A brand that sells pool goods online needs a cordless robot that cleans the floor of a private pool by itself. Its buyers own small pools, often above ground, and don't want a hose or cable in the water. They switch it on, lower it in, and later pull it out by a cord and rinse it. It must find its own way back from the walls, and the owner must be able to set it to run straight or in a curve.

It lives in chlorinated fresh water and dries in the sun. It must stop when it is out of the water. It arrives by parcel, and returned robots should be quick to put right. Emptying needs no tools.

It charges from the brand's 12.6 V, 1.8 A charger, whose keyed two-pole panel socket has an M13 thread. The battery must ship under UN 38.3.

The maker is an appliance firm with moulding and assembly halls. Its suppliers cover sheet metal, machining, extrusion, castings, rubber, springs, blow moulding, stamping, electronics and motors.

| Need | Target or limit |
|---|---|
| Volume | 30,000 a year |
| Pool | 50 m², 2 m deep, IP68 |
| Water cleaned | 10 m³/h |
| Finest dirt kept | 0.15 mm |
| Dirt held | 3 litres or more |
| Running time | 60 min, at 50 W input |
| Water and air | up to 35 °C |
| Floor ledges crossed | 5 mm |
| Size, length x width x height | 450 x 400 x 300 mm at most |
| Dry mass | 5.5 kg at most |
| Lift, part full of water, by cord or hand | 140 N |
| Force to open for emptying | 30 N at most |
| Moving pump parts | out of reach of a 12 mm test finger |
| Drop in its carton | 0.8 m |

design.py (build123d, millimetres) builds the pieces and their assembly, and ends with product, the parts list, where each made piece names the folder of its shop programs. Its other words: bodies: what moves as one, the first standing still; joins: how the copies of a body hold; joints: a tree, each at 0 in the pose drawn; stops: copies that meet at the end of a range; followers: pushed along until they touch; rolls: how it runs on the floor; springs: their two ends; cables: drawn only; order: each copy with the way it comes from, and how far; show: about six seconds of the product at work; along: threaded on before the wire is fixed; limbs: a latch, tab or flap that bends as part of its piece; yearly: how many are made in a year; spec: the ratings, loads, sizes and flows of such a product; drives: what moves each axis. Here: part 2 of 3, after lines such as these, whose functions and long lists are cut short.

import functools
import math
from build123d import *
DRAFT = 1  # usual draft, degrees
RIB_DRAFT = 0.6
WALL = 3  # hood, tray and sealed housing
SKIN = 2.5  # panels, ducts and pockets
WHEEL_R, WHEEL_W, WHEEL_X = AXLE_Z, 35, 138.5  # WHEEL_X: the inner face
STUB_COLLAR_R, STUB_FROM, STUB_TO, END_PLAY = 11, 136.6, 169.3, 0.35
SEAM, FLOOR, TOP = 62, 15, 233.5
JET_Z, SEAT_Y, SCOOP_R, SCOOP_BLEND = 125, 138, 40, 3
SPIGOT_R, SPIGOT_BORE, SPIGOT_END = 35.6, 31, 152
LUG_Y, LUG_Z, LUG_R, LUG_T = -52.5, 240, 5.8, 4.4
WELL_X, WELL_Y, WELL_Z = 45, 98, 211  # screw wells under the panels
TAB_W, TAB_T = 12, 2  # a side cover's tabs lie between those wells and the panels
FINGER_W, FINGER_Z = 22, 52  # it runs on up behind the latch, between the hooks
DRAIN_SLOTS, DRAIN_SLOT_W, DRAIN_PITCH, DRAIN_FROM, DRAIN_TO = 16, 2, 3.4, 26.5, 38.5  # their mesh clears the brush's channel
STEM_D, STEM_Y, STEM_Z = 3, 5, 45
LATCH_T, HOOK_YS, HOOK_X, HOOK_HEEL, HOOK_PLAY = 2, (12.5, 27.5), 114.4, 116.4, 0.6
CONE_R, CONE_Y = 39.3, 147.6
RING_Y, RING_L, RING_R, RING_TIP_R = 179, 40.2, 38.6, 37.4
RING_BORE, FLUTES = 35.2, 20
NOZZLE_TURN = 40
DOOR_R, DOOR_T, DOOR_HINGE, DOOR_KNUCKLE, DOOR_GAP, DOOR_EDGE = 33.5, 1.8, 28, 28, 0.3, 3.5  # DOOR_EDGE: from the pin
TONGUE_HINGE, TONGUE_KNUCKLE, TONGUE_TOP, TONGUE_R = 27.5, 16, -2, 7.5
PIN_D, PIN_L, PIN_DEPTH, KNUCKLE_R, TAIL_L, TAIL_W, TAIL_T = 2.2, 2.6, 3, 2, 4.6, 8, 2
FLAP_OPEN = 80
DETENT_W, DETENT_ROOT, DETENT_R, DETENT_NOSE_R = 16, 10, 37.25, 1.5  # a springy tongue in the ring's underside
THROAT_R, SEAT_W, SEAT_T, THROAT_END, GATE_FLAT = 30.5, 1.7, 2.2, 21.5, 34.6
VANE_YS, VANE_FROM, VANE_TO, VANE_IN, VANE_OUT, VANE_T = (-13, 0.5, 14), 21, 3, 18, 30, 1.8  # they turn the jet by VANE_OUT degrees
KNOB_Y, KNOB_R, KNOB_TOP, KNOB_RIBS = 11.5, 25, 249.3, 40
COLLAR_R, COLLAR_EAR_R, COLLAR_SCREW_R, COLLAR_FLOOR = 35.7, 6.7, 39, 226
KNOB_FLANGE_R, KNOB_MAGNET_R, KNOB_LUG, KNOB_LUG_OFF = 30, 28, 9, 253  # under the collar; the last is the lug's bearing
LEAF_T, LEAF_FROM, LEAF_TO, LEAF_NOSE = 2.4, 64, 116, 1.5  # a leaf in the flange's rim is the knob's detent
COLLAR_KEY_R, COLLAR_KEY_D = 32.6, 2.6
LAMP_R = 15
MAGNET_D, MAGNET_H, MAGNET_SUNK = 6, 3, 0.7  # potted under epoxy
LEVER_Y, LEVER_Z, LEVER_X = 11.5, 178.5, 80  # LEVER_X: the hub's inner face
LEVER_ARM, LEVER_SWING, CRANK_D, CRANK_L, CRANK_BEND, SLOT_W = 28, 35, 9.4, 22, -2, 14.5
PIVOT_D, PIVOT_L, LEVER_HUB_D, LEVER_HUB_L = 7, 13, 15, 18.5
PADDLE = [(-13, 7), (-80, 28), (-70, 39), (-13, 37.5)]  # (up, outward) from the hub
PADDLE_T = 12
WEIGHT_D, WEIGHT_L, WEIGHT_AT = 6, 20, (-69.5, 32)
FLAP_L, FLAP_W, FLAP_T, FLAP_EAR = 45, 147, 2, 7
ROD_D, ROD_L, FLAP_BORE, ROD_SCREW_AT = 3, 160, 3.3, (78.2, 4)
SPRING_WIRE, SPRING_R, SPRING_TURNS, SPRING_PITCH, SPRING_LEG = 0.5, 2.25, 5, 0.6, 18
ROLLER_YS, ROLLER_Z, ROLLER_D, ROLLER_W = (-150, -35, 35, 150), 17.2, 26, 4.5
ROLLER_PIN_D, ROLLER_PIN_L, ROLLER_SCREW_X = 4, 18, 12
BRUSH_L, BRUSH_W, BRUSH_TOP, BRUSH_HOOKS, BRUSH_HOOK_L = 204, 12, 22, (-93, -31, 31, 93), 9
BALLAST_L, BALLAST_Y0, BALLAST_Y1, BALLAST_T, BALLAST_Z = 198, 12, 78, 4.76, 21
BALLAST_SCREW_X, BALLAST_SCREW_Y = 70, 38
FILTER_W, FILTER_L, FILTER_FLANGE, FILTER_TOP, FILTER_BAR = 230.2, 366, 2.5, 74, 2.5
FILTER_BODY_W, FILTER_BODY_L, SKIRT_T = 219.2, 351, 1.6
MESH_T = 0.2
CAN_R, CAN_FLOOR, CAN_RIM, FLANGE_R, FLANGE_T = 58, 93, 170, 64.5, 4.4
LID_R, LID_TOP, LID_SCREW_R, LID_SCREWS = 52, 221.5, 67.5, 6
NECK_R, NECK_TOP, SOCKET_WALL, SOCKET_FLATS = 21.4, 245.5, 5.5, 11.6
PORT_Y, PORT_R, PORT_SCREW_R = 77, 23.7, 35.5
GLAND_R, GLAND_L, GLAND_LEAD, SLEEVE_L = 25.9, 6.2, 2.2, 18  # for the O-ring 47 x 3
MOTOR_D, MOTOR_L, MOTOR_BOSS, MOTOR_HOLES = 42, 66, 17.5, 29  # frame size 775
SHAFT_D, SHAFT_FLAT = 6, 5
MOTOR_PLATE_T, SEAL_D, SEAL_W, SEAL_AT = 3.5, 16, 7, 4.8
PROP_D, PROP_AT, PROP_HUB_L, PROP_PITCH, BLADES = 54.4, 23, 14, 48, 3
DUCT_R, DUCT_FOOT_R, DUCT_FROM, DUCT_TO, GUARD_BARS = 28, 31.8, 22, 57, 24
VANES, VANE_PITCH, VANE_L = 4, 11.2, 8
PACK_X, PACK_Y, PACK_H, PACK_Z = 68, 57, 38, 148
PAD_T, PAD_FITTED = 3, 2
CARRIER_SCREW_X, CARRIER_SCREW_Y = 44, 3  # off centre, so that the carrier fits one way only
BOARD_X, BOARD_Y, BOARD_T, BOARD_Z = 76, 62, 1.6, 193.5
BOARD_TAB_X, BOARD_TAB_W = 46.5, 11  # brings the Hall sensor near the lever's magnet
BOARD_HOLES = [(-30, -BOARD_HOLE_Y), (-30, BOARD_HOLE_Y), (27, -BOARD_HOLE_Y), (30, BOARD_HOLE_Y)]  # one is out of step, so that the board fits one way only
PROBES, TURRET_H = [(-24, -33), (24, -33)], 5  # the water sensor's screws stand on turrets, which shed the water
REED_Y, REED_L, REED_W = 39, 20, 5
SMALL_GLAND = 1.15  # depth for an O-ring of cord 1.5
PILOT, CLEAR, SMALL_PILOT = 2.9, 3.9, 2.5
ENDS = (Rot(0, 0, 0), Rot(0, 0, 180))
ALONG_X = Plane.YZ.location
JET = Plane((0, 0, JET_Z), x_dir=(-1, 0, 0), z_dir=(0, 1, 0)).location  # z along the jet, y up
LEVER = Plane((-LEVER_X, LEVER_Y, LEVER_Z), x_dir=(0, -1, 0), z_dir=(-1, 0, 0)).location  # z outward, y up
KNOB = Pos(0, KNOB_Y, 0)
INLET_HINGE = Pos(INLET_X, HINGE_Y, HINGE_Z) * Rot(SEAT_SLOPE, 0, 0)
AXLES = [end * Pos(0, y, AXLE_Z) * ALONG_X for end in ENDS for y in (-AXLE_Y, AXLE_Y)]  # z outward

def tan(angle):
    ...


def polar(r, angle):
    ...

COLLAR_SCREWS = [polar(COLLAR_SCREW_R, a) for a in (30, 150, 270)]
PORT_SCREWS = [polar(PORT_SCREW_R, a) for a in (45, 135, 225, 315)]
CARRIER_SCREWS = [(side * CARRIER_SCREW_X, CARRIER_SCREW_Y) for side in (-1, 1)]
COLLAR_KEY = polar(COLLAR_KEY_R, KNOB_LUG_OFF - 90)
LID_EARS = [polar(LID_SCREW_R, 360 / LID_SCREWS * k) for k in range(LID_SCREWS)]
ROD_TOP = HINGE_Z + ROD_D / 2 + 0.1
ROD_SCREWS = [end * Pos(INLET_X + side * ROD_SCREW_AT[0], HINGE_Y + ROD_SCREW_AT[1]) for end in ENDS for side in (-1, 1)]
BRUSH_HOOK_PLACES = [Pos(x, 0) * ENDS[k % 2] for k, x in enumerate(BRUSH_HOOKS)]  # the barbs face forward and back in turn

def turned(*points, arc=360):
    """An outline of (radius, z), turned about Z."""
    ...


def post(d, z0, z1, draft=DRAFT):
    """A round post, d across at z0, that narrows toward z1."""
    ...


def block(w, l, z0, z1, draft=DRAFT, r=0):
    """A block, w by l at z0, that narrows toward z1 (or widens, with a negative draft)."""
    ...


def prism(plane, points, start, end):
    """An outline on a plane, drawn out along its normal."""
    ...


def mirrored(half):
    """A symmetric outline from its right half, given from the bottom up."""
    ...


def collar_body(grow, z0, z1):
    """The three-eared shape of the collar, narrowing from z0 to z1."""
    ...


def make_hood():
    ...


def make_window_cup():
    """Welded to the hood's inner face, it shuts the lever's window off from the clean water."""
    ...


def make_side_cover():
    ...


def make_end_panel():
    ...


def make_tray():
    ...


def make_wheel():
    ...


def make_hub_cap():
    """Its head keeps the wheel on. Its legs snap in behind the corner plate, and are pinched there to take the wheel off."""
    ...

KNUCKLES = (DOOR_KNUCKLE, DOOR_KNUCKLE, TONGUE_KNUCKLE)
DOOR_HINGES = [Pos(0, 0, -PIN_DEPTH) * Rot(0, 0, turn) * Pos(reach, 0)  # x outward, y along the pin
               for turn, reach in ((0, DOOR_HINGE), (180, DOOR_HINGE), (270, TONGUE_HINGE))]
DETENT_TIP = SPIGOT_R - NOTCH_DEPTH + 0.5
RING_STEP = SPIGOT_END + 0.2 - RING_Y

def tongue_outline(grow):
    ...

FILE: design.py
def ring_mouth():
    """The flaps lie flush in this opening. The face round it covers their pins."""
    swing = 1.6  # from a pin to the opening's edge
    with BuildPart() as mouth:
        with BuildSketch():
            SlotCenterToCenter(swing, 2 * DOOR_R + 0.8)
            Rectangle(2 * (DOOR_HINGE - swing), 80, mode=Mode.INTERSECT)
            add(tongue_outline(0) & Pos(0, swing - TONGUE_HINGE - 20) * Rectangle(40, 40, mode=Mode.PRIVATE), mode=Mode.SUBTRACT)
        extrude(amount=-DOOR_T)
        for hinge, length in zip(DOOR_HINGES, KNUCKLES):
            add(hinge * block(2 * PIN_DEPTH + 0.6, length + 0.6, PIN_DEPTH - DOOR_T, PIN_DEPTH, 0))
    return mouth.part


def detent_rib():
    """Along the ring's bore: at the back it is the detent's nose, and in front the deflector's key."""
    with BuildPart() as rib:
        with BuildSketch(Plane.XY.offset(-RING_L)):
            with Locations((0, -DETENT_TIP - DETENT_NOSE_R)):
                Circle(DETENT_NOSE_R)
        extrude(amount=RING_L - DOOR_T, taper=-0.5)
    return rib.part


def round_detent():
    """The room beside the detent's tongue, and behind it."""
    with BuildPart() as room:
        add(Pos(0, -RING_R + 2) * block(DETENT_W + 2, 8, -DETENT_ROOT, -RING_L, -3))
        add(post(2 * DETENT_R, -DETENT_ROOT, -RING_L, 0.5) & block(DETENT_W, 90, -DETENT_ROOT, -RING_L, RIB_DRAFT), mode=Mode.SUBTRACT)
    return room.part


@functools.cache
def make_nozzle_ring():
    lip = CONE_Y - SKIN * math.sqrt(2) - 0.3 - RING_Y
    with BuildPart() as ring:
        add(turned((SPIGOT_R + 0.7, -RING_L), (RING_R, -RING_L), (RING_TIP_R, -0.8), (RING_TIP_R - 0.8, 0), (0, 0), (0, -DOOR_T),
                   (RING_BORE, -DOOR_T), (RING_BORE + 0.3, RING_STEP + 0.4), (SPIGOT_R + 0.15, RING_STEP), (SPIGOT_R + 0.3, -RING_L + 0.5)))
        add(detent_rib() & post(2 * RING_TIP_R - 1.6, -RING_L, 0, 0))
        add(round_detent(), mode=Mode.SUBTRACT)
        # this flange runs behind the panel's cone; its ends meet the hood at the ends of the scale
        add(Rot(0, 0, NOZZLE_TURN) * turned((RING_R - 1, -RING_L), (CONE_R + 3.2, -RING_L), (CONE_R + 3.2, lip - 3.2),
                                            (RING_R - 1, lip + CONE_R - RING_R + 1), arc=180 - 2 * NOZZLE_TURN))
        with PolarLocations(RING_TIP_R + 8.7, FLUTES, 180 / FLUTES):  # shallow flutes for the fingers
            add(Pos(0, 0, 1) * Rot(0, -1.7, 0) * post(18.4, 0, -27, RIB_DRAFT), mode=Mode.SUBTRACT)
        add(Pos(0, RING_R - 0.5) * block(1.6, 1.8, -RING_L + 3, -RING_L + 14))  # the index for the scale
        add(ring_mouth(), mode=Mode.SUBTRACT)
    return ring.part


def throat(grow, z0, z1, draft, web=0):
    """The jet's way through the deflector, less the web on which the doors meet. It narrows from z0 to z1."""
    side, foot = (reach - DOOR_EDGE - SEAT_W + grow for reach in (DOOR_HINGE, TONGUE_HINGE))
    with BuildPart() as body:
        add(post(2 * (THROAT_R + grow), z0, z1, draft))
        add(Pos(0, 40 - foot) * block(2 * side, 80, z0, z1, draft), mode=Mode.INTERSECT)
        if web:
            add(block(web, 80, z0, z1, -draft), mode=Mode.SUBTRACT)
    return body.part


VANE_RISE = (VANE_FROM - VANE_TO) * tan((VANE_IN + VANE_OUT) / 2)


def along_vane(y, reach):
    """Between the face of a vane that leaves the water at y, and the same curve moved up by reach; or, with a reach of
    None, the room in front of that vane."""
    heading = math.sin(math.radians(VANE_OUT)), -math.cos(math.radians(VANE_OUT))
    front, back = (y, -VANE_TO), (y + VANE_RISE, -VANE_FROM)
    with BuildPart() as body:
        with BuildSketch(Plane.YZ):
            with BuildLine():
                TangentArc(front, back, tangent=heading)
                if reach:
                    TangentArc((y + reach, -VANE_TO), (back[0] + reach, -VANE_FROM), tangent=heading)
                    Line(front, (y + reach, -VANE_TO))
                    Line(back, (back[0] + reach, -VANE_FROM))
                else:
                    Polyline(back, (back[0] + VANE_T / 2, -VANE_FROM), (back[0] + VANE_T / 2 + 1.2, -VANE_TO), front)
            make_face()
        extrude(amount=RING_R, both=True)
    return body.part


def before_vanes():
    """What can be seen from the nozzle's mouth."""
    return block(100, 100, -VANE_TO, 10, 0) + [along_vane(y, None) for y in VANE_YS]


def hinge_pocket(length, t=0):
    """Room for a flap's knuckle and tail, and cradles for its pins, with t of wall. The open flap's tail lies on the pocket's slanted face."""
    top, floor, deep = PIN_DEPTH - DOOR_T, -KNUCKLE_R - 0.3, -TAIL_L - 0.4

    def stop(z):
        return -z / tan(FLAP_OPEN) - TAIL_T / 2 / math.sin(math.radians(FLAP_OPEN)) - t, z

    with BuildPart() as pocket:
        add(Pos(0.5, 0) * block(2 * (t - floor) + 1, length + 0.5 + 2 * t, top, floor - t))
        add(block(PIN_D + 0.3 + 2 * t, length + 2 * PIN_L + 0.8 + 2 * t, top, -PIN_D / 2 - 0.15 - t))
        trough = [stop(top), stop(deep - t), (TAIL_L - 1.5 + t / 2, deep - t), (TAIL_L + 0.3 + t, floor - t / 2), (TAIL_L + 0.4 + t, top)]
        add(prism(Plane.XZ, trough, -10, 10) & block(20, TAIL_W + 0.8 + 2 * t, top, deep - t))
    return pocket.part


@functools.cache
def make_deflector():
    """Welded in behind the ring's face, it holds the flaps' pins and is their seat. Its vanes turn the jet toward the floor, which takes
    load off the trailing wheels; with the ring turned, the jet also pushes that end aside, and the robot runs in a curve."""
    back = -DOOR_T - SEAT_T
    with BuildPart() as deflector:
        add(throat(2.3, back, -THROAT_END, RIB_DRAFT))
        add([hinge * hinge_pocket(length, 1.5) for hinge, length in zip(DOOR_HINGES, KNUCKLES)])
        add(post(2 * RING_BORE - 0.2, -DOOR_T, back) & Pos(0, GATE_FLAT - 40) * block(80, 80, -DOOR_T, back))  # the gate is cut off on the flat
        add(post(2 * RING_BORE - 0.2, -DOOR_T, -THROAT_END), mode=Mode.INTERSECT)
        add(throat(0.2, -DOOR_T, -THROAT_END, RIB_DRAFT, 2.2) & before_vanes(), mode=Mode.SUBTRACT)
        add(throat(0.5, -THROAT_END, -DOOR_T, RIB_DRAFT, 1.6) - before_vanes(), mode=Mode.SUBTRACT)
        add([along_vane(y - VANE_T / 2, VANE_T) & throat(1, -DOOR_T, -THROAT_END, 0) for y in VANE_YS])
        add([hinge * hinge_pocket(length) for hinge, length in zip(DOOR_HINGES, KNUCKLES)], mode=Mode.SUBTRACT)
        add(Pos(0, -DETENT_TIP - 0.4) * block(4, 2, 0, back - 1, 0), mode=Mode.SUBTRACT)  # for the ring's rib
    return deflector.part


def knuckle(length):
    """The barrel of a flap with its two pins, the web up to its plate, and the tail that stops it."""
    with BuildPart() as body:
        with BuildSketch(Plane.XZ):
            Circle(KNUCKLE_R)
            Polygon((-KNUCKLE_R, 0), polar(KNUCKLE_R, 42), (0, PIN_DEPTH), (-DOOR_EDGE, PIN_DEPTH), (-DOOR_EDGE, PIN_DEPTH - DOOR_T),
                    (-KNUCKLE_R, PIN_DEPTH - DOOR_T), align=None)
        extrude(amount=length / 2, both=True)
        add(Rot(90, 0, 0) * Pos(0, 0, -length / 2 - PIN_L) * make_pin(PIN_D, length + 2 * PIN_L))
        add(Pos(TAIL_L / 2, 0) * block(TAIL_L, TAIL_W, -TAIL_T / 2, TAIL_T / 2, 0))
    return body.part


@functools.cache
def make_right_door():
    with BuildPart() as door:
        with BuildSketch():
            Circle(DOOR_R, align=Align.CENTER)
            with Locations((DOOR_GAP / 2, 0)):
                Rectangle(DOOR_HINGE - DOOR_EDGE - DOOR_GAP / 2, 80, align=(Align.MIN, Align.CENTER), mode=Mode.INTERSECT)
            add(tongue_outline(0.4), mode=Mode.SUBTRACT)
        extrude(amount=-DOOR_T)
        add(DOOR_HINGES[0] * knuckle(DOOR_KNUCKLE))
    return door.part


def make_left_door():
    with BuildPart() as door:
        add(mirror(make_right_door(), Plane.YZ, mode=Mode.PRIVATE))
    return door.part


def make_tongue():
    with BuildPart() as tongue:
        with BuildSketch():
            add(tongue_outline(0))
            with Locations((0, DOOR_EDGE - TONGUE_HINGE)):
                Rectangle(40, 40, align=(Align.CENTER, Align.MIN), mode=Mode.INTERSECT)
        extrude(amount=-DOOR_T)
        add(DOOR_HINGES[2] * knuckle(TONGUE_KNUCKLE))
    return tongue.part


# ---------------------------------------------------------------- knob, collar, lever

KNOB_LUG_TURN = Rot(0, 0, KNOB_LUG_OFF - 180)  # the lug lies toward -x of this, and the detent's nose toward +x


@functools.cache
def make_knob():
    """Built on the floor of the collar's recess. Its magnet closes the reed switch in the lid."""
    top, under = KNOB_TOP - COLLAR_FLOOR, TOP - COLLAR_FLOOR - SKIN - 0.3
    with BuildPart() as knob:
        add(turned((NECK_R + 1.1, 0), (KNOB_FLANGE_R, 0), (KNOB_FLANGE_R - 0.05, under), (KNOB_R - 0.1, under), (KNOB_R - 0.45, top - 2.4),
                   (KNOB_R - 1, top - 0.9), (KNOB_R - 2.6, top), (11, top),
                   (11, top - 2.2), (NECK_R + 0.38, top - 2.2), (NECK_R + 0.6, 0.6)))
        with PolarLocations(KNOB_R + 0.6, KNOB_RIBS):
            add(post(2.6, under + 0.5, top, -DRAFT), mode=Mode.SUBTRACT)
        # the leaf's nose rides on a wall of the collar, and clicks off its ends at off and at on
        inner, leaf, tip = KNOB_R - 0.1, KNOB_FLANGE_R - LEAF_T, KNOB_FLANGE_R + LEAF_NOSE
        add(Rot(0, 0, LEAF_FROM - 4) * turned((inner + 0.05, 0), (leaf, 0), (leaf + 0.05, under), (inner, under), arc=LEAF_TO - LEAF_FROM + 4),
            mode=Mode.SUBTRACT)
        add(Rot(0, 0, LEAF_FROM - 2) * Pos(leaf + 1, 0) * block(3.4, 1.9, under, 0), mode=Mode.SUBTRACT)
        with BuildSketch(KNOB_LUG_TURN):
            Polygon((leaf + 0.2, -4.6), (tip - 1.7, -4.6), (tip, -2.9), (tip, 2.9), (tip - 1.7, 4.6), (leaf + 0.2, 4.6), align=None)
        extrude(amount=under, taper=RIB_DRAFT)
        with Locations(KNOB_LUG_TURN * Pos(-KNOB_MAGNET_R, 0)):  # the magnet's lug is also the stop
            add(block(KNOB_LUG, KNOB_LUG, 0, under, r=1))
            add(post(MAGNET_D + 0.2, 0, MAGNET_SUNK + MAGNET_H, RIB_DRAFT), mode=Mode.SUBTRACT)
        with Locations((0, -LAMP_R), (0, LAMP_R)):  # the lamp shows through one of these, on or off
            add(post(4.4, top - 3, top + 1, 0), mode=Mode.SUBTRACT)
    return knob.part


@functools.cache
def make_collar():
    top = TOP - COLLAR_FLOOR
    with BuildPart() as collar:
        add(collar_body(0, top - SKIN, top))
        add(turned((COLLAR_R - 2.2, top - 1), (COLLAR_R - 2.1, 0), (COLLAR_R - 0.2, 0), (COLLAR_R - 0.1, top - 1)))
        with Locations(*COLLAR_SCREWS):
            add(post(7.6, top - 1, 0))
            add(turned((0, -1), (CLEAR / 2 + 0.08, -1), (CLEAR / 2, top - 1.7), (3.65, top), (0, top)), mode=Mode.SUBTRACT)
        with BuildPart():  # the knob's detent rides on this wall, whose ends are the stops for its lug, off and on
            wall = KNOB_FLANGE_R + 0.5
            add(turned((wall + 0.1, 0.5), (wall + 1.4, 0.5), (wall + 1.5, top - 1), (wall, top - 1)))
            add(KNOB_LUG_TURN * Pos(0, KNOB_LUG / 2) * block(2 * COLLAR_R - 3, 3.4, top - 1, 0.5) - post(2 * wall + 1, 0, top, 0))
            split(bisect_by=Plane(KNOB_LUG_TURN * Pos(0, KNOB_LUG / 2 - 0.1, top - 1) * Rot(DRAFT - 90, 0, 0)))
        add(Pos(COLLAR_KEY) * post(COLLAR_KEY_D, top - 1, -2))  # it fits the hood one way only
        add(post(2 * KNOB_R + 1.2, 0, top + 1, 0), mode=Mode.SUBTRACT)
    return collar.part


def paddle_pocket():
    """It opens toward the hood, and takes the weight."""
    end, floor, mouth = WEIGHT_AT[0] - 0.2, WEIGHT_AT[1] + WEIGHT_D / 2, -CRANK_L - 2
    outline = [(-16, floor), (end, floor), (end - 3.8, floor - 4), (end - 4.8, mouth), (-15, mouth)]
    return prism(Plane.YZ, outline, -5, 5) & block(WEIGHT_D + 0.2, 200, floor + 0.5, mouth - 1, -RIB_DRAFT)


def arm_slots():
    """They core both round arms from the hood's side."""
    mouth = -CRANK_L - 2
    outlines = [(8.6, 5.8), (8.2, mouth), (22.9, mouth), (22.5, 1.6)], [(-12.8, 13.6), (-13.3, mouth), (-8.1, mouth), (-8.6, 11.4)]
    return [prism(Plane.YZ, outline, -3, 3) & block(2.2, 100, 15, mouth - 1, -RIB_DRAFT) for outline in outlines]


def crank_pocket():
    r, floor = MAGNET_D / 2, MAGNET_SUNK + MAGNET_H - CRANK_L
    return Pos(0, LEVER_ARM) * turned((0, -CRANK_L - 1), (r + 0.11, -CRANK_L - 1), (r + 0.06, floor), (2.3, floor), (2.1, CRANK_BEND + 1), (0, CRANK_BEND + 1))


def lever_bore():
    return turned((0, -1), (PIVOT_D / 2 + 0.33, -1), (PIVOT_D / 2 + 0.2, PIVOT_L - 0.3), (5.2, PIVOT_L - 0.3), (5.3, LEVER_HUB_L + 1),
                  (0, LEVER_HUB_L + 1))


def round_bar(start, end, d0, d1):
    """Between two points (y, z) of the lever's middle plane."""
    run = Vector(0, *end) - Vector(0, *start)
    return Plane((0, *start), x_dir=(1, 0, 0), z_dir=run).location * turned((0, 0), (d0 / 2, 0), (d1 / 2, run.length), (0, run.length))


@functools.cache
def make_lever():
    """Built about its pivot: z outward, y up."""
    with BuildPart() as lever:
        with BuildSketch(Plane.YZ) as paddle:
            Polygon(*PADDLE, align=None)
            fillet(paddle.vertices(), 4)
        extrude(amount=PADDLE_T / 2, both=True, taper=2)
        fillet(lever.faces().filter_by(Axis.X).edges(), 2.5)
        add(post(LEVER_HUB_D, 0, LEVER_HUB_L, 0))
        add([round_bar((-4, 7), (-17, 14), 8, 8), round_bar((4, 5.8), (LEVER_ARM, CRANK_BEND), 8, CRANK_D - 0.6)])
        with BuildPart() as crank:
            add(Pos(0, LEVER_ARM) * post(CRANK_D, -CRANK_L, CRANK_BEND + CRANK_D / 2, 0))
            fillet(crank.edges().sort_by(Axis.Z)[-1], CRANK_D / 2 - 0.4)
        add([lever_bore(), crank_pocket(), paddle_pocket(), *arm_slots()], mode=Mode.SUBTRACT)
    return lever.part


# ---------------------------------------------------------------- inside the tray

@functools.cache
def make_inlet_flap():
    """Built about its rod; the plate lies toward -y."""
    with BuildPart() as flap:
        add(Pos(0, -(FLAP_L + 3) / 2) * block(FLAP_W, FLAP_L - 3, 0, FLAP_T, r=1.5))
        rib_top = FLAP_T + 1.5
        with Locations((0, -(FLAP_L + 3) / 2)):
            add(block(FLAP_W - 1, FLAP_L - 4, FLAP_T, rib_top, r=1))
            with GridLocations((FLAP_W - 2.4) / 3, (FLAP_L - 5.4) / 2, 3, 2):
                add(block((FLAP_W - 2.4) / 3 - 1.4, (FLAP_L - 5.4) / 2 - 1.4, FLAP_T, rib_top, -DRAFT), mode=Mode.SUBTRACT)
        add(Pos(0, -4) * block(8, 4, FLAP_T, rib_top, 0), mode=Mode.SUBTRACT)  # the spring's leg passes here
        for x in (-FLAP_W / 2 + 0.2, FLAP_W / 2 - 0.2 - FLAP_EAR):
            with BuildSketch(Plane.YZ.offset(x)):
                Circle(3.2)
                Polygon((-12, 0), (9, 0), (8.9, FLAP_T + 0.4), (3, rib_top + 0.3), (-4, rib_top + 0.3), (-12, FLAP_T - 0.2), align=None)  # the tail is the stop
                Circle(FLAP_BORE / 2, mode=Mode.SUBTRACT)
            extrude(amount=FLAP_EAR)
    return flap.part


SPRING_OPEN, SPRING_FREE = 30, 5  # between the legs, fitted and free: they pinch the flap onto the duct's wall


def make_flap_spring():
    """About the flap's rod, along z; the first leg lies on the flap."""
    length = SPRING_PITCH * (SPRING_TURNS + (180 - SPRING_OPEN) / 360)
    with BuildPart() as spring:
        with BuildSketch(Plane.XY.offset(-SPRING_WIRE / 2)):
            Circle(SPRING_R + SPRING_WIRE / 2)
            Circle(SPRING_R - SPRING_WIRE / 2, mode=Mode.SUBTRACT)
        extrude(amount=length + SPRING_WIRE)
        add(Pos(0, SPRING_R - 0.01, 0.01) * Rot(0, -90, 0) * post(SPRING_WIRE, 0, SPRING_LEG, 0))
        add(Rot(0, 0, SPRING_OPEN) * Pos(0, 0.01 - SPRING_R, length - 0.01) * Rot(0, -90, 0) * post(SPRING_WIRE, 0, SPRING_LEG, 0))
    return spring.part


def make_roller():
    bore, w = ROLLER_PIN_D / 2 + 0.15, ROLLER_W / 2
    half = [(bore + 0.3, w), (4.2, w), (4.7, 1.2), (9.5, 1.2), (10, w - 0.2), (ROLLER_D / 2 - 1.2, w - 0.2), (ROLLER_D / 2 - 0.1, 1.1)]
    return turned((bore, 0), (bore + 0.03, w - 0.3), *half, (ROLLER_D / 2, 0), *((r, -z) for r, z in reversed(half)), (bore + 0.03, 0.3 - w))


BRUSH_T, BRISTLE_W = 5, 2.4


def barb_window():
    low = -BRUSH_T - 0.1
    return prism(Plane.YZ, [(-0.2, low), (1.75, low), (0.95, BRUSH_HOOK_L), (0.05, BRUSH_HOOK_L)], -4, 4) & block(6.3, 9, low, BRUSH_HOOK_L, 3.2)


@functools.cache
def make_brush_bar():
    """Built down from the roof of its channel; four hooks snap through sleeves in that roof."""
    with BuildPart() as bar:
        add(block(BRUSH_L, BRUSH_W, 0, -2))
        add(block(BRUSH_L - 0.4, BRISTLE_W + 3.2, -2, -BRUSH_T))
        add(block(BRUSH_L - 4, BRISTLE_W, -2, -BRUSH_T - 1, 0), mode=Mode.SUBTRACT)
        for place in BRUSH_HOOK_PLACES:
            hook = [(-1.5, -1), (0.9, -1), (0.9, BRUSH_HOOK_L + 0.7), (-0.6, BRUSH_HOOK_L + 4), (-1.2, BRUSH_HOOK_L + 4)]
            add(place * (prism(Plane.YZ, hook, -3, 3) & block(4.8, 9, -1, BRUSH_HOOK_L + 5)))
            add(place * barb_window(), mode=Mode.SUBTRACT)
    return bar.part


def make_bristles():
    """The tufts reach the floor."""
    with BuildPart() as strip:
        add(block(BRUSH_L - 4.2, BRISTLE_W + 0.04, -2, -BRUSH_T - 1, 0))
        with GridLocations(4, 0, int(BRUSH_L / 4) - 1, 1):
            add(block(3, 1.8, -BRUSH_T - 1, -BRUSH_TOP, -DRAFT))
    return strip.part


BALLAST_NOTCH = (19, 55)  # half width and far end of the cut-out round the roller
BALLAST_HOLE, BALLAST_CORNER = 7.2, 3


def ballast_outline():
    x, y = BALLAST_NOTCH
    return mirrored([(x, BALLAST_Y0), (BALLAST_L / 2, BALLAST_Y0), (BALLAST_L / 2, BALLAST_Y1)]) + [(-x, y), (x, y)]


def make_ballast_plate():
    """Two of these leave the robot 1 kg heavy under water, and keep it on its wheels."""
    with BuildPart() as plate:
        with BuildSketch() as outline:
            Polygon(*ballast_outline(), align=None)
            fillet(outline.vertices(), BALLAST_CORNER)
            with Locations((-BALLAST_SCREW_X, BALLAST_SCREW_Y), (BALLAST_SCREW_X, BALLAST_SCREW_Y)):
                Circle(BALLAST_HOLE / 2, mode=Mode.SUBTRACT)
        extrude(amount=BALLAST_T)
    return plate.part


DRAIN_W, DRAIN_LAP, DRAIN_T, DRAIN_EDGE = 57, 1.8, 1.2, 3.5


def make_drain_flap():
    """It hangs by its neck on two barbed stems; suction shuts it, and the water in a lifted tray opens it."""
    r = STEM_D / 2
    with BuildPart() as flap:
        add(Pos(0, (DRAIN_FROM + DRAIN_TO) / 2 - STEM_Z) * block(DRAIN_W, DRAIN_TO - DRAIN_FROM + 2 * DRAIN_LAP, 0, DRAIN_T, r=2))
        add(Pos(0, DRAIN_EDGE - 6) * block(FINGER_W - 4, 12, 0, DRAIN_T, r=2))
        with Locations((-STEM_Y, 0), (STEM_Y, 0)):
            add(turned((0, 0), (0, -SKIN - 3), (r - 0.6, -SKIN - 3), (r + 0.5, -SKIN - 0.5), (r + 0.5, -SKIN - 0.1), (r, -SKIN - 0.1), (r, 0)))
    return flap.part


DRAIN_WALL = SKIN * (1 + 1.4 * tan(DRAFT)) * math.cos(math.radians(DRAFT))  # thickness of the recess's back wall


def make_drain_mesh():
    """It covers the drain's slots on the inside of the tray."""
    return Pos(0, (DRAIN_FROM + DRAIN_TO) / 2 - STEM_Z) * block(DRAIN_W, DRAIN_TO - DRAIN_FROM + 2 * DRAIN_LAP, 0, MESH_T, 0, 2)


FILTER_H = FILTER_TOP - SEAM + FILTER_FLANGE
MESH_W, MESH_L, MESH_CORNER = FILTER_BODY_W - 11, FILTER_BODY_L - 11, 3
FILTER_RIBS = {90: [(48, 92.5), (72, 85), (130, 80.5), (172, 77)], 0: [(48, 92.5), (101, 77)]}  # bearing: (reach, height over the floor)


def filter_form(t):
    return block(FILTER_BODY_W - 2 * t, FILTER_BODY_L - 2 * t, -t, FILTER_H - t * FILTER_BAR / 2, 5, 6 - t)


def make_filter_mesh():
    return block(MESH_W, MESH_L, 0, MESH_T, 0, MESH_CORNER)


@functools.cache
def make_filter_frame():
    pane_w, pane_l = MESH_W / 2 - 8, MESH_L / 2 - 8
    with BuildPart() as frame:
        add(block(FILTER_W, FILTER_L, 0, FILTER_FLANGE, r=1))
        with GridLocations(FILTER_W, sum(HOOK_YS), 2, 2):  # room for the latches' hooks to pass
            add(block(FILTER_W - 2 * HOOK_X + 0.3, HOOK_YS[1] - HOOK_YS[0] + 3, 0, FILTER_FLANGE, 0), mode=Mode.SUBTRACT)
        add(filter_form(0))
        add(filter_form(2), mode=Mode.SUBTRACT)
        with GridLocations(pane_w + 6, pane_l + 6, 2, 2):
            add(block(pane_w, pane_l, FILTER_H - 4, FILTER_H + 1, -DRAFT, 2), mode=Mode.SUBTRACT)
        # ribs on the cross lead the suction's load to the sealed unit's floor
        for turn, edge in FILTER_RIBS.items():
            outline = [(edge[-1][0] + 1, FILTER_H - 1), *((x, z - SEAM + FILTER_FLANGE) for x, z in reversed(edge))]
            add(Rot(0, 0, turn) * (prism(Plane.XZ, mirrored(outline), -2, 2) & block(FILTER_L, 1.9, FILTER_H - 1, 40, 0.6)))
        add(Pos(0, 0, FILTER_H - FILTER_BAR) * make_filter_mesh(), mode=Mode.SUBTRACT)
    return frame.part


# ---------------------------------------------------------------- sealed unit

def can_form(t):
    return turned((0, CAN_FLOOR + t * 1.2), (CAN_R - 4 - t * 0.4, CAN_FLOOR + t * 1.2), (CAN_R - 1.3 - t, CAN_FLOOR + 3 + t * 0.6),
                  (CAN_R - t, CAN_RIM + t), (0, CAN_RIM + t))


def port_bore():
    """The motor plate's spigot enters this; a lead-in of 20 degrees takes its O-ring into the gland."""
    floor, mouth = PORT_Y - GLAND_L, GLAND_R + GLAND_LEAD * tan(20)
    return JET * turned((0, 44), (PORT_R - 0.3, 44), (PORT_R, floor), (GLAND_R, floor), (GLAND_R, PORT_Y - GLAND_LEAD), (mouth, PORT_Y),
                        (mouth, PORT_Y + 1), (0, PORT_Y + 1))


LID_KEY = Rot(0, 0, 180 / LID_SCREWS) * Pos(FLANGE_R + 0.2, 0)  # the lid fits one way only


def lid_lug(z0, z1):
    """It carries one of the lid's screws beyond the flange."""
    return Pos(LID_SCREW_R - 4, 0) * block(17, 13, z0, z1, r=3)

@functools.cache
def make_housing():
    with BuildPart() as can:
        add(can_form(0))
        add(post(2 * FLANGE_R, CAN_RIM, CAN_RIM - FLANGE_T))
        add([LID_KEY * block(2.6, 4, CAN_RIM, z) for z in (CAN_RIM + WALL, CAN_RIM - FLANGE_T)])
        with PolarLocations(0, LID_SCREWS):
            add(lid_lug(CAN_RIM, CAN_RIM - FLANGE_T))
            add(Pos(LID_SCREW_R, 0) * post(8.2, CAN_RIM, CAN_RIM - 13))
            add(Pos(LID_SCREW_R - 7, 0) * block(10, 2.4, CAN_RIM, CAN_RIM - 13))
        for end in ENDS:
            add(end * JET * post(2 * GLAND_R + 5.4, PORT_Y, 40, -RIB_DRAFT))
            with Locations(end * JET):
                with Locations(*PORT_SCREWS):
                    add(post(7, PORT_Y, 42, -RIB_DRAFT))
                with PolarLocations(PORT_SCREW_R - 5, 4, 45):
                    add(block(6, 1.8, PORT_Y - 1, 42, -RIB_DRAFT))
        add(can_form(WALL), mode=Mode.SUBTRACT)
        # the battery lies on four ribs, the motors' tails on two saddles, and the carrier on two hollow posts
        for end in ENDS:
            for y in (-36, 36):
                add(end * (Pos(27, y) * block(1.6, 32, PACK_Z, CAN_FLOOR + 1, -0.5) & can_form(WALL / 2)))
            add(end * (Pos(0, 26) * block(54, 1.8, JET_Z - 12, CAN_FLOOR + 1, -RIB_DRAFT) - JET * post(MOTOR_D + 0.6, 20, 30, 0)))
            add(end * port_bore(), mode=Mode.SUBTRACT)
            with Locations(end * JET):
                with Locations(*PORT_SCREWS):
                    add(post(PILOT, PORT_Y, PORT_Y - 25, RIB_DRAFT), mode=Mode.SUBTRACT)
        with Locations(*CARRIER_SCREWS):
            add(post(7.4, PACK_Z, CAN_FLOOR + 1, -1.6))
            add(post(5, PACK_Z - 11, CAN_FLOOR - 1, -DRAFT), mode=Mode.SUBTRACT)
            add(post(SMALL_PILOT, PACK_Z, PACK_Z - 8, RIB_DRAFT), mode=Mode.SUBTRACT)
        add(turned((58.05, CAN_RIM - 2.3), (61.9, CAN_RIM - 2.3), (62, CAN_RIM), (57.95, CAN_RIM)), mode=Mode.SUBTRACT)  # for the O-ring 116 x 3
        with Locations(*LID_EARS):
            add(post(PILOT, CAN_RIM, CAN_RIM - 11.5, RIB_DRAFT), mode=Mode.SUBTRACT)
    return can.part


def lid_form(t):
    with BuildPart() as form:
        add(turned((0, CAN_RIM - 2 * t), (CAN_R - 0.6 - t * 1.6, CAN_RIM - 2 * t), (CAN_R - 0.8 - t * 1.55, CAN_RIM + 1), (LID_R - t, LID_TOP - t),
                   (0, LID_TOP - t)))
        fillet(form.edges().group_by(Axis.Z)[-1], 4 - t)
        add(KNOB * turned((0, LID_TOP - 6), (NECK_R + 0.32 - t, LID_TOP - 6), (NECK_R - t, NECK_TOP - 0.6 - t), (NECK_R - 0.6 - t, NECK_TOP - t),
                          (0, NECK_TOP - t)))
    return form.part


def flatted(d, flats, z0, z1):
    """Round, between two flats."""
    return post(d, z0, z1, 0) & block(flats, 2 * d, z0, z1, 0)


@functools.cache
def make_lid():
    with BuildPart() as lid:
        add(lid_form(0))
        add(post(2 * FLANGE_R, CAN_RIM, CAN_RIM + WALL))
        gusset = prism(Plane.XZ, [(CAN_R - 3.5, CAN_RIM + 2), (LID_SCREW_R + 2.5, CAN_RIM + 2), (CAN_R - 3.5, CAN_RIM + 17)], -7, 7)
        with PolarLocations(0, LID_SCREWS):
            add(lid_lug(CAN_RIM, CAN_RIM + WALL))
            add([gusset & Pos(CAN_R, y) * block(40, 1.8, CAN_RIM + 1, CAN_RIM + 18, RIB_DRAFT) for y in (-4.9, 4.9)])
        add(turned((0, CAN_RIM), (CAN_R - WALL - 0.25, CAN_RIM), (CAN_R - WALL - 0.35, CAN_RIM - 2.5), (CAN_R - WALL - 0.8, CAN_RIM - 3),
                   (0, CAN_RIM - 3)))  # pilot
        add(lid_form(WALL), mode=Mode.SUBTRACT)
        with Locations(*LID_EARS):
            add(post(CLEAR, CAN_RIM, CAN_RIM + WALL, 0), mode=Mode.SUBTRACT)
        add(LID_KEY * block(3.2, 4.6, CAN_RIM, CAN_RIM + WALL, 0), mode=Mode.SUBTRACT)
        with Locations(KNOB):
            with Locations(*COLLAR_SCREWS):  # blind bosses: the unit hangs on the collar's screws
                add(post(7.6, LID_TOP - 2, COLLAR_FLOOR - WALL))
                add(post(7.6, LID_TOP - 2, LID_TOP - 10))
                add(post(PILOT, COLLAR_FLOOR - WALL, LID_TOP - 7.5, RIB_DRAFT), mode=Mode.SUBTRACT)
            for turn in (30, 150):  # webs tie two of the bosses to the wall
                add(Rot(0, 0, turn) * Pos(COLLAR_SCREW_R + 3.5, 0) * block(4, 6, LID_TOP - 2.5, LID_TOP - 10))
            # the socket's flats keep it from turning; its flange seats on the neck, over the gland of an O-ring 13 x 1.5
            add(post(19, NECK_TOP - 1, NECK_TOP - SOCKET_WALL))
            add(flatted(13.2, SOCKET_FLATS + 0.2, NECK_TOP - SOCKET_WALL, NECK_TOP), mode=Mode.SUBTRACT)
            add(post(17.2, NECK_TOP, NECK_TOP - SMALL_GLAND, 0), mode=Mode.SUBTRACT)
            with Locations((0, -LAMP_R)):  # the lamp is potted with epoxy in this well
                add(post(8.6, NECK_TOP - 1, NECK_TOP - WALL - 4))
                add(post(5.6, NECK_TOP - WALL - 4, NECK_TOP - WALL), mode=Mode.SUBTRACT)
                add(post(3.1, NECK_TOP - 4, NECK_TOP, 0), mode=Mode.SUBTRACT)
        with Locations(*PROBES):  # each has the gland of an O-ring 4 x 1.5
            add(post(11, LID_TOP + TURRET_H, LID_TOP - 1, -DRAFT))
            add(post(4.4, LID_TOP + TURRET_H, LID_TOP - WALL - 1, RIB_DRAFT), mode=Mode.SUBTRACT)
            add(post(7.7, LID_TOP + TURRET_H, LID_TOP + TURRET_H - SMALL_GLAND, 0), mode=Mode.SUBTRACT)
        with Locations((0, REED_Y)):  # a cradle for the reed switch
            add(block(REED_L + 3.4, REED_W + 3.4, LID_TOP - 1, LID_TOP - WALL - 1.8))
            add(block(REED_L + 0.4, REED_W + 0.4, LID_TOP - WALL, LID_TOP - WALL - 2, -DRAFT), mode=Mode.SUBTRACT)
    return lid.part


def eared(r, z0, z1):
    """A disc with an ear at each of the port's screws."""
    with BuildPart() as disc:
        add(post(2 * r, z0, z1))
        with Locations(*PORT_SCREWS):
            add(post(9, z0, z1))
    return disc.part


NOSE_L = SEAL_AT + 2 * SEAL_W + 2.2
SCREW_PAD, PLATE_FLAT = 6, 34  # the gate is cut off on a flat of the flange
SPIGOT, SLEEVE_BORE, PILOT_BORE, SEAL_BORE = PORT_R - 0.1, MOTOR_D / 2 + 0.06, MOTOR_BOSS / 2 + 0.03, SEAL_D / 2  # radii
# (radius, z) of the motor plate's turned faces, from the sleeve's end
PLATE_OUTSIDE = [(SPIGOT - 1, -SLEEVE_L), (SPIGOT - 0.5, 1 - SLEEVE_L), (SPIGOT - 0.5, -GLAND_L - 5), (SPIGOT, -GLAND_L - 3.5),
                 (SPIGOT, -GLAND_LEAD), (GLAND_R - 0.2, -GLAND_LEAD), (GLAND_R - 0.2, 0)]
PLATE_INSIDE = [(SLEEVE_BORE + 0.5, -SLEEVE_L), (SLEEVE_BORE, 0.9 - SLEEVE_L), (SLEEVE_BORE, 0), (PILOT_BORE + 0.4, 0), (PILOT_BORE, 0.4),
                (PILOT_BORE, SEAL_AT - 0.2), (SEAL_BORE + 0.3, SEAL_AT - 0.2), (SEAL_BORE, SEAL_AT + 0.7), (SEAL_BORE, SEAL_AT + 2 * SEAL_W)]


@functools.cache
def make_motor_plate():
    """Built on the motor's face. Two lip seals, greased between, sit in its nose. The motor stands in its sleeve on thermal paste,
    and so loses its heat to the water."""
    with BuildPart() as plate:
        add(eared(DUCT_FOOT_R + 2.5, 0, MOTOR_PLATE_T) & block(80, 2 * PLATE_FLAT, 0, MOTOR_PLATE_T))
        add(turned((0, -SLEEVE_L), *PLATE_OUTSIDE, (0, 0)))
        add(Pos(0, 0, MOTOR_PLATE_T) * turned((DUCT_FOOT_R - 2.8, 0), (DUCT_FOOT_R - 0.15, 0), (DUCT_FOOT_R - 0.2, 1.5), (DUCT_FOOT_R - 0.6, 2),
                                              (DUCT_FOOT_R - 2.1, 2)))  # centres the duct
        add(turned((0, 1), (10.95, 1), (10.2, NOSE_L - 1), (9.2, NOSE_L), (0, NOSE_L)))
        fillet([e for e in plate.edges() if e.is_closed and e.radius < DUCT_FOOT_R - 2 and abs(e.center().Z - MOTOR_PLATE_T) < 0.1], 1)
        with Locations((-MOTOR_HOLES / 2, 0), (MOTOR_HOLES / 2, 0)):
            add(post(8.8, 1, SCREW_PAD, 2))
            add(post(4.6, SCREW_PAD, 0, 2), mode=Mode.SUBTRACT)
        with Locations(*PORT_SCREWS):
            add(post(CLEAR + 0.2, MOTOR_PLATE_T, 0, 2), mode=Mode.SUBTRACT)
        add(turned((0, -SLEEVE_L), *PLATE_INSIDE, (3.7, SEAL_AT + 2 * SEAL_W), (3.6, NOSE_L), (0, NOSE_L)), mode=Mode.SUBTRACT)
    return plate.part


DUCT_START, DUCT_END = DUCT_FROM - MOTOR_PLATE_T, DUCT_TO - MOTOR_PLATE_T


def guard_bar():
    """It leans inward, and is widest where the mould parts."""
    def section(z, inner, widest, outer):
        half = [(inner, 1.35), (widest, 1.5), (outer, 0.8)]
        return Wire.make_polygon([(r, -w, z) for r, w in half] + [(r, w, z) for r, w in reversed(half)])
    return Solid.make_loft([section(SKIN - 1, DUCT_FOOT_R + 0.1, DUCT_FOOT_R + 0.3, DUCT_FOOT_R + 2.5),
                            section(DUCT_START + 5, DUCT_R + 2, DUCT_R + 2.6, DUCT_R + 4.4)], ruled=True)


@functools.cache
def make_pump_duct():
    """Built on the motor plate: a foot ring, the guard's bars, and the tube round the propeller."""
    with BuildPart() as duct:
        add(eared(DUCT_FOOT_R + 3, 0, SKIN))
        add(post(2 * DUCT_FOOT_R, 0, SKIN, 0), mode=Mode.SUBTRACT)
        with Locations(*PORT_SCREWS):
            add(post(CLEAR, 0, SKIN, 0), mode=Mode.SUBTRACT)
        with PolarLocations(0, GUARD_BARS, 180 / GUARD_BARS):  # the screws' heads lie between bars
            add(guard_bar())
        add(turned((DUCT_R + 1, DUCT_START), (DUCT_R + SKIN + 0.2, DUCT_START), (DUCT_R + SKIN - 0.3, DUCT_END), (DUCT_R - 0.3, DUCT_END),
                   (DUCT_R + 0.2, DUCT_START + 1.5)))
        with BuildPart():
            with GridLocations(VANE_PITCH, 0, VANES, 1):
                add(block(1.4, 2 * DUCT_R + 4, DUCT_END, DUCT_END - VANE_L))
            add(post(2 * DUCT_R + 2, 0, DUCT_END, 0), mode=Mode.INTERSECT)
    return duct.part


BLADE_T, BLADE_MID = 1.6, 7
BLADE_SECTIONS = [(3, 4.2), (12, 8), (20, 11.5), (30, 14)]  # radius, half width


def blade_slope(r):
    return PROP_PITCH / (2 * math.pi * max(r, 6))


def blade():
    """A twisted, left-handed blade of constant pitch: turning so that its nut tightens, it drives the water away from the motor."""
    sections = []
    for r, y in BLADE_SECTIONS:
        rise, t = blade_slope(r) * y, BLADE_T / 2 * math.hypot(1, blade_slope(r))
        sections.append(Wire.make_polygon([(r, -a, BLADE_MID + b) for a, b in ((-y, -rise - t), (y, rise - t), (y, rise + t), (-y, t - rise))]))
    return Solid.make_loft(sections)


def shaft_flat(play, z0, z1):
    return post(SHAFT_D + 2 * play, z0, z1, 0) - Pos(0, SHAFT_FLAT - SHAFT_D / 2 + play + 5) * block(10, 10, z0 - 1, z1 + 1, 0)


@functools.cache
def make_propeller():
    with BuildPart() as propeller:
        with PolarLocations(0, BLADES):
            add(blade())
        add(post(PROP_D, 0, PROP_HUB_L, 0), mode=Mode.INTERSECT)
        add(turned((0, 0), (5.8, 0), (6, BLADE_MID), (5.8, PROP_HUB_L), (0, PROP_HUB_L)))
        add(shaft_flat(0.05, 0, PROP_HUB_L), mode=Mode.SUBTRACT)
    return propeller.part


CARRIER_H = PACK_H + PAD_FITTED + 2


def carrier_form(t):
    return block(PACK_X + 6.4 - 2 * t, PACK_Y + 6.4 - 2 * t, -t, CARRIER_H - t, r=3 - t)


def carrier_notch():
    return Pos(PACK_X / 2 + 2, -13) * block(10, 13, -1, 30, 3)


@functools.cache
def make_battery_carrier():
    """It clamps the battery on the housing's ribs, and carries the board."""
    with BuildPart() as carrier:
        add(carrier_form(0))
        add(Pos(0, CARRIER_SCREW_Y) * block(2 * CARRIER_SCREW_X + 10, 11, 0, 2, r=4))
        add(carrier_form(2), mode=Mode.SUBTRACT)
        add([end * carrier_notch() for end in ENDS], mode=Mode.SUBTRACT)
        with Locations(*CARRIER_SCREWS):
            add(post(3.4, 0, 2, 0), mode=Mode.SUBTRACT)
        with Locations(*BOARD_HOLES):
            add(post(6.2, CARRIER_H - 1, BOARD_Z - PACK_Z))
            add(post(SMALL_PILOT, BOARD_Z - PACK_Z, CARRIER_H - 3, RIB_DRAFT), mode=Mode.SUBTRACT)
    return carrier.part


PAD, PAD_CORNER = (48, 36), 3


def make_battery_pad():
    return block(*PAD, 0, PAD_T, 0, PAD_CORNER)


BOARD_CORNER, BOARD_HOLE = 4, 3.2


def make_control_board():
    with BuildPart() as board:
        with BuildSketch() as outline:
            RectangleRounded(BOARD_X, BOARD_Y, BOARD_CORNER)
            with Locations((-BOARD_TAB_X, LEVER_Y)):
                RectangleRounded(20, BOARD_TAB_W, 3, align=(Align.MIN, Align.CENTER))
            fillet([v for v in outline.vertices() if abs(v.X + BOARD_X / 2) < 0.1 and abs(v.Y - LEVER_Y) < BOARD_TAB_W], 1.5)
            with Locations(*BOARD_HOLES):
                Circle(BOARD_HOLE / 2, mode=Mode.SUBTRACT)
        extrude(amount=BOARD_T)
    return board.part


# ---------------------------------------------------------------- bought parts

def cross_recess(top, size):
    with BuildPart() as recess:
        with PolarLocations(0, 2, angular_range=180):
            add(block(size, size / 4.5, top + 0.1, top - size * 0.42, 5))
    return recess.part


def make_tapping_screw(length):
    with BuildPart() as screw:
        add(turned((0, -length), (0.35, -length), (1.75, 2.8 - length), (1.75, 0), (3.3, 0), (3.3, 1.68), (2.25, 2.9), (0, 2.9)))
        add(cross_recess(2.9, 3.8), mode=Mode.SUBTRACT)
    return screw.part


def make_flange_screw():
    with BuildPart() as screw:
        add(turned((0, -8), (1, -8), (1.5, -7.2), (1.5, 0), (4.5, 0), (4.5, 0.7), (2.8, 0.9), (2.7, 1.9), (1.8, 2.6), (0, 2.6)))
        add(cross_recess(2.6, 3.2), mode=Mode.SUBTRACT)
    return screw.part


def make_collar_screw():
    with BuildPart() as screw:
        add(turned((0, -19), (1.2, -19), (1.75, -18), (1.75, -1.9), (3.65, 0), (0, 0)))
        add(cross_recess(0, 3.6), mode=Mode.SUBTRACT)
    return screw.part


def hex_bar(flats, z0, z1):
    with BuildPart() as bar:
        with BuildSketch(Plane.XY.offset(z0)):
            RegularPolygon(flats / 2, 6, major_radius=False)
        extrude(amount=z1 - z0)
    return bar.part


def make_motor_screw():
    return turned((0, -12), (1.55, -12), (2, -11.5), (2, 0), (3.5, 0), (3.5, 3.6), (3.15, 4), (0, 4)) - hex_bar(3, 1.8, 4)


def make_sensor_pin():
    return turned((0, -16), (1.55, -16), (2, -15.5), (2, 0), (4.7, 0), (4.7, 0.7), (3.6, 0.9), (2.9, 1.8), (1.7, 2.2), (0, 2.2)) - hex_bar(2.5, 0.9, 2.2)


TERMINAL_T, TERMINAL_L = 0.8, 12


def make_ring_terminal():
    """Its barrel points along y."""
    with BuildPart() as terminal:
        add([make_washer(4.3, 8, TERMINAL_T), Pos(0, 5.5) * block(3, 5, 0, TERMINAL_T, 0)])
        add(Pos(0, 0, 1.4) * Rot(-90, 0, 0) * post(2.6, TERMINAL_L - 5, TERMINAL_L, 0))
    return terminal.part


def make_lock_nut(d, flats, high, overall):
    with BuildPart() as nut:
        add(hex_bar(flats, 0, high))
        add(turned((0, high), (flats * 0.47, high), (flats * 0.4, overall), (0, overall)))
        add(post(d, 0, overall, 0), mode=Mode.SUBTRACT)
    return nut.part


def make_washer(bore, d, t):
    return turned((bore / 2, 0), (d / 2, 0), (d / 2, t), (bore / 2, t))


def make_pin(d, length):
    c = d / 10
    return turned((0, 0), (d / 2 - c, 0), (d / 2, c), (d / 2, length - c), (d / 2 - c, length), (0, length))


def make_o_ring(bore, cord):
    with BuildPart() as ring:
        Torus((bore + cord) / 2, cord / 2)
    return ring.part


def make_shaft_seal():
    """The air side lies on z = 0, and the sprung lip faces the water."""
    r, h, w = SHAFT_D / 2, (SEAL_D - SHAFT_D) / 2, SEAL_W
    case = [(0.93, 0), (1, 0.1), (1, 0.9), (0.93, 1), (0.76, 1), (0.72, 0.95), (0.72, 0.28)]
    lip = [(0.3, 0.28), (0.25, 0.42), (0.3, 0.56), (0.41, 0.6), (0.41, 0.74), (0.36, 0.88), (0.23, 0.95), (0, 0.72), (0.205, 0.28), (0.22, 0)]
    return turned(*[(r + a * h, b * w) for a, b in case], *[(r + a * w, b * w) for a, b in lip])


MOTOR_TABS = [(-12, -8), (-12, 8)]


def make_motor():
    r = MOTOR_D / 2
    with BuildPart() as motor:
        add(turned((0, -MOTOR_L - 4), (7.5, -MOTOR_L - 4), (8, -MOTOR_L), (r - 1, -MOTOR_L), (r, 1 - MOTOR_L), (r, -1), (r - 1, 0),
                   (MOTOR_BOSS / 2, 0), (MOTOR_BOSS / 2, 4.5), (0, 4.5)))
        add(post(SHAFT_D + 0.1, -MOTOR_L, 5, 0), mode=Mode.SUBTRACT)
        with Locations((-MOTOR_HOLES / 2, 0), (MOTOR_HOLES / 2, 0)):
            add(post(4, 0, -6, 0), mode=Mode.SUBTRACT)
        with Locations(*MOTOR_TABS):
            add(block(0.6, 4, -MOTOR_L, -MOTOR_L - 6, 0))
    return motor.part


def make_motor_shaft():
    with BuildPart() as shaft:
        add(post(SHAFT_D, 0.2 - MOTOR_L, PROP_AT, 0))
        add(shaft_flat(0, PROP_AT, PROP_AT + PROP_HUB_L - 0.3))
        add(post(4, PROP_AT, PROP_AT + PROP_HUB_L + 6.5, 0))
    return shaft.part


def make_battery_pack():
    with BuildPart() as pack:
        with BuildSketch(Plane.YZ):
            RectangleRounded(PACK_Y, PACK_H, 9.5, align=(Align.CENTER, Align.MIN))
        extrude(amount=PACK_X / 2, both=True)
    return pack.part


SOCKET_FLANGE = 2.8


def make_charging_socket():
    """Two poles and a key; M13 with two flats behind the flange, M14 for the cap."""
    top = SOCKET_FLANGE + 7
    with BuildPart() as socket:
        add(turned((0, -1), (6.5, -1), (6.5, 0), (9.5, 0), (9.5, SOCKET_FLANGE), (7, SOCKET_FLANGE), (7, top), (5, top), (5, top - 6), (0, top - 6)))
        add(flatted(13, SOCKET_FLATS, -13, -1))
        add(Pos(0, 4.6) * block(1.6, 1.6, top - 6, top - 0.5, 0))
        with Locations((-2.4, 0), (2.4, 0)):
            add(post(1.6, -16, top - 1, 0))
    return socket.part


def make_socket_nut():
    return hex_bar(16, 0, 3) - post(13, 0, 3, 0)


def make_magnet():
    return post(MAGNET_D, 0, MAGNET_H, 0)


def make_charging_cap():
    """Built on the socket's flange, with the strap that keeps it."""
    with BuildPart() as cap:
        add(turned((7, 0), (8.2, 0), (8.2, 5), (8.8, 5.4), (8.8, 10.6), (8.2, 11.2), (1.4, 11.2), (1.4, 12.4), (2.2, 12.4), (1.6, 13.6), (0, 13.6),
                   (0, 7), (7, 7)))
        with PolarLocations(9.3, 18):
            add(post(1.6, 5, 12, 0), mode=Mode.SUBTRACT)
        with BuildLine(Plane.XZ) as strap:
            Spline((0, 11.8), (7, 12.4), (14, 8), (14.5, 3.4), (7.8, 2.4), tangents=((1, 0), (-1, 0)))
        with BuildSketch(Plane(strap.line @ 0, x_dir=(0, 1, 0), z_dir=strap.line % 0)):
            Rectangle(2.4, 1)
        sweep()
    return cap.part


def make_lamp():
    with BuildPart() as lamp:
        add(turned((0, 0), (1.9, 0), (1.9, 1), (1.5, 1), (1.5, 3.7), (1.1, 4.7), (0, 5.15)))
        with Locations((-1.25, 0), (1.25, 0)):
            add(block(0.5, 0.5, 0, -4, 0))
    return lamp.part


def make_reed_switch():
    return block(REED_L, REED_W, 0, -4, 0, 1)


SHACKLE_HALF, SHACKLE_WIRE, SHACKLE_L, SHACKLE_LEAN = 7, 4, 12.5, 18


def make_shackle():
    """About its pin, which lies along x."""
    with BuildPart() as shackle:
        with BuildLine(Plane.XZ) as bow:
            Line((-SHACKLE_HALF, 3), (-SHACKLE_HALF, SHACKLE_L))
            ThreePointArc((-SHACKLE_HALF, SHACKLE_L), (0, SHACKLE_L + SHACKLE_HALF), (SHACKLE_HALF, SHACKLE_L))
            Line((SHACKLE_HALF, SHACKLE_L), (SHACKLE_HALF, 3))
        with BuildSketch(Plane.XY.offset(3)):
            with Locations((-SHACKLE_HALF, 0)):
                Circle(SHACKLE_WIRE / 2)
        sweep(path=bow.line)
        for x, bore in ((-SHACKLE_HALF, 4.2), (SHACKLE_HALF, 4)):
            add(Pos(x, 0) * ALONG_X * turned((bore / 2, -2.2), (3.8, -2.2), (4.6, -1.2), (4.6, 1.2), (3.8, 2.2), (bore / 2, 2.2)))
    return shackle.part


def make_shackle_pin():
    eye = SHACKLE_HALF + 2.2
    with BuildPart() as pin:
        add(ALONG_X * turned((0, -eye - 1.5), (3.2, -eye - 1.5), (3.2, -eye), (2, -eye), (2, eye + 0.6), (0, eye + 0.6)))
        add(Pos(-eye - 4.4, 0) * Rot(90, 0, 0) * turned((1.1, -1.1), (3.6, -1.1), (3.6, 1.1), (1.1, 1.1)))
    return pin.part


# ---------------------------------------------------------------- places

FLIP = Rot(180, 0, 0)
PUMPS = [end * JET * Pos(0, 0, PORT_Y) for end in ENDS]  # rear, front
NOZZLES = [end * JET * Pos(0, 0, RING_Y) for end in ENDS]
INLETS = [end * INLET_HINGE for end in ENDS]
SHACKLE = Pos(0, LUG_Y, LUG_Z) * Rot(SHACKLE_LEAN, 0, 0)
SOCKET = KNOB * Pos(0, 0, NECK_TOP)
WHEEL_TURNS = (70, 60, 0, 10)

if __name__ == "__main__":
    hood, tray, side_cover, end_panel = make_hood(), make_tray(), make_side_cover(), make_end_panel()
    window_cup, drain_mesh = make_window_cup(), make_drain_mesh()
    wheel, hub_cap = make_wheel(), make_hub_cap()
    ring, deflector, right_door, left_door, tongue = make_nozzle_ring(), make_deflector(), make_right_door(), make_left_door(), make_tongue()
    lever, weight, magnet = make_lever(), make_pin(WEIGHT_D, WEIGHT_L), make_magnet()
    knob, collar, collar_screw = make_knob(), make_collar(), make_collar_screw()
    shackle, shackle_pin = make_shackle(), make_shackle_pin()
    inlet_flap, flap_rod, flap_spring = make_inlet_flap(), make_pin(ROD_D, ROD_L), make_flap_spring()
    roller, roller_pin = make_roller(), make_pin(ROLLER_PIN_D, ROLLER_PIN_L)
    brush_bar, bristles, ballast, drain_flap = make_brush_bar(), make_bristles(), make_ballast_plate(), make_drain_flap()
    filter_frame, mesh = make_filter_frame(), make_filter_mesh()
    housing, lid, lid_o_ring, port_o_ring = make_housing(), make_lid(), make_o_ring(116, 3), make_o_ring(47, 3)
    motor, motor_shaft, motor_plate, shaft_seal = make_motor(), make_motor_shaft(), make_motor_plate(), make_shaft_seal()
    motor_screw, bonded_seal = make_motor_screw(), make_washer(4, 7, 1)
    duct, propeller, lock_nut = make_pump_duct(), make_propeller(), make_lock_nut(4, 7, 3.2, 5)
    pack, pad, carrier, board = make_battery_pack(), make_battery_pad(), make_battery_carrier(), make_control_board()
    socket, socket_o_ring, socket_nut, cap = make_charging_socket(), make_o_ring(13, 1.5), make_socket_nut(), make_charging_cap()
    lamp, reed = make_lamp(), make_reed_switch()
    probe, probe_o_ring, terminal = make_sensor_pin(), make_o_ring(4, 1.5), make_ring_terminal()
    screw, long_screw, flange_screw = make_tapping_screw(13), make_tapping_screw(16), make_flange_screw()

    assembly = Compound(children=[
        Pos(0, 0, 0) * tray,  # Tray-1
        Pos(0, 0, 0) * hood,  # Hood-1
        Pos(0, 0, 0) * window_cup,  # Window cup-1
        *[end * side_cover for end in ENDS],  # Side cover
        *[end * end_panel for end in ENDS],  # End panel
        *[end * Pos(x, WELL_Y, WELL_Z - TAB_T - WALL) * FLIP * long_screw for end in ENDS for x in (-WELL_X, WELL_X)],  # Panel screw
        *[axle * Pos(0, 0, WHEEL_X) * Rot(0, 0, turn) * wheel for axle, turn in zip(AXLES, WHEEL_TURNS)],  # Wheel
        *[axle * Pos(0, 0, STUB_TO) * Rot(0, 0, 90) * hub_cap for axle in AXLES],  # Hub cap
        *[place * ring for place in NOZZLES],  # Nozzle ring
        *[place * deflector for place in NOZZLES],  # Jet deflector
        *[place * right_door for place in NOZZLES],  # Right nozzle door
        *[place * left_door for place in NOZZLES],  # Left nozzle door
        *[place * tongue for place in NOZZLES],  # Nozzle tongue
        LEVER * lever,  # Paddle lever-1
        LEVER * Pos(0, *WEIGHT_AT) * Rot(-90, 0, 0) * weight,  # Paddle weight-1
        LEVER * Pos(0, LEVER_ARM, MAGNET_SUNK - CRANK_L) * magnet,  # Magnet-1
        LEVER * Pos(0, 0, PIVOT_L) * flange_screw,  # Lever screw-1
        KNOB * Pos(0, 0, COLLAR_FLOOR) * knob,  # Switch knob-1
        KNOB * KNOB_LUG_TURN * Pos(-KNOB_MAGNET_R, 0, COLLAR_FLOOR + MAGNET_SUNK) * magnet,  # Magnet-2
        KNOB * Pos(0, 0, COLLAR_FLOOR) * collar,  # Collar-1
        *[KNOB * Pos(x, y, TOP) * collar_screw for x, y in COLLAR_SCREWS],  # Collar screw
        SHACKLE * shackle,  # Shackle-1
        SHACKLE * shackle_pin,  # Shackle pin-1
        *[place * inlet_flap for place in INLETS],  # Inlet flap
        *[place * ALONG_X * Pos(0, 0, -ROD_L / 2) * flap_rod for place in INLETS],  # Flap rod
        *[place * ALONG_X * Pos(0, 0, -1.5) * flap_spring for place in INLETS],  # Flap spring
        *[place * Pos(0, 0, ROD_TOP) * flange_screw for place in ROD_SCREWS],  # Rod screw
        *[Pos(0, y, ROLLER_Z) * ALONG_X * roller for y in ROLLER_YS],  # Floor roller
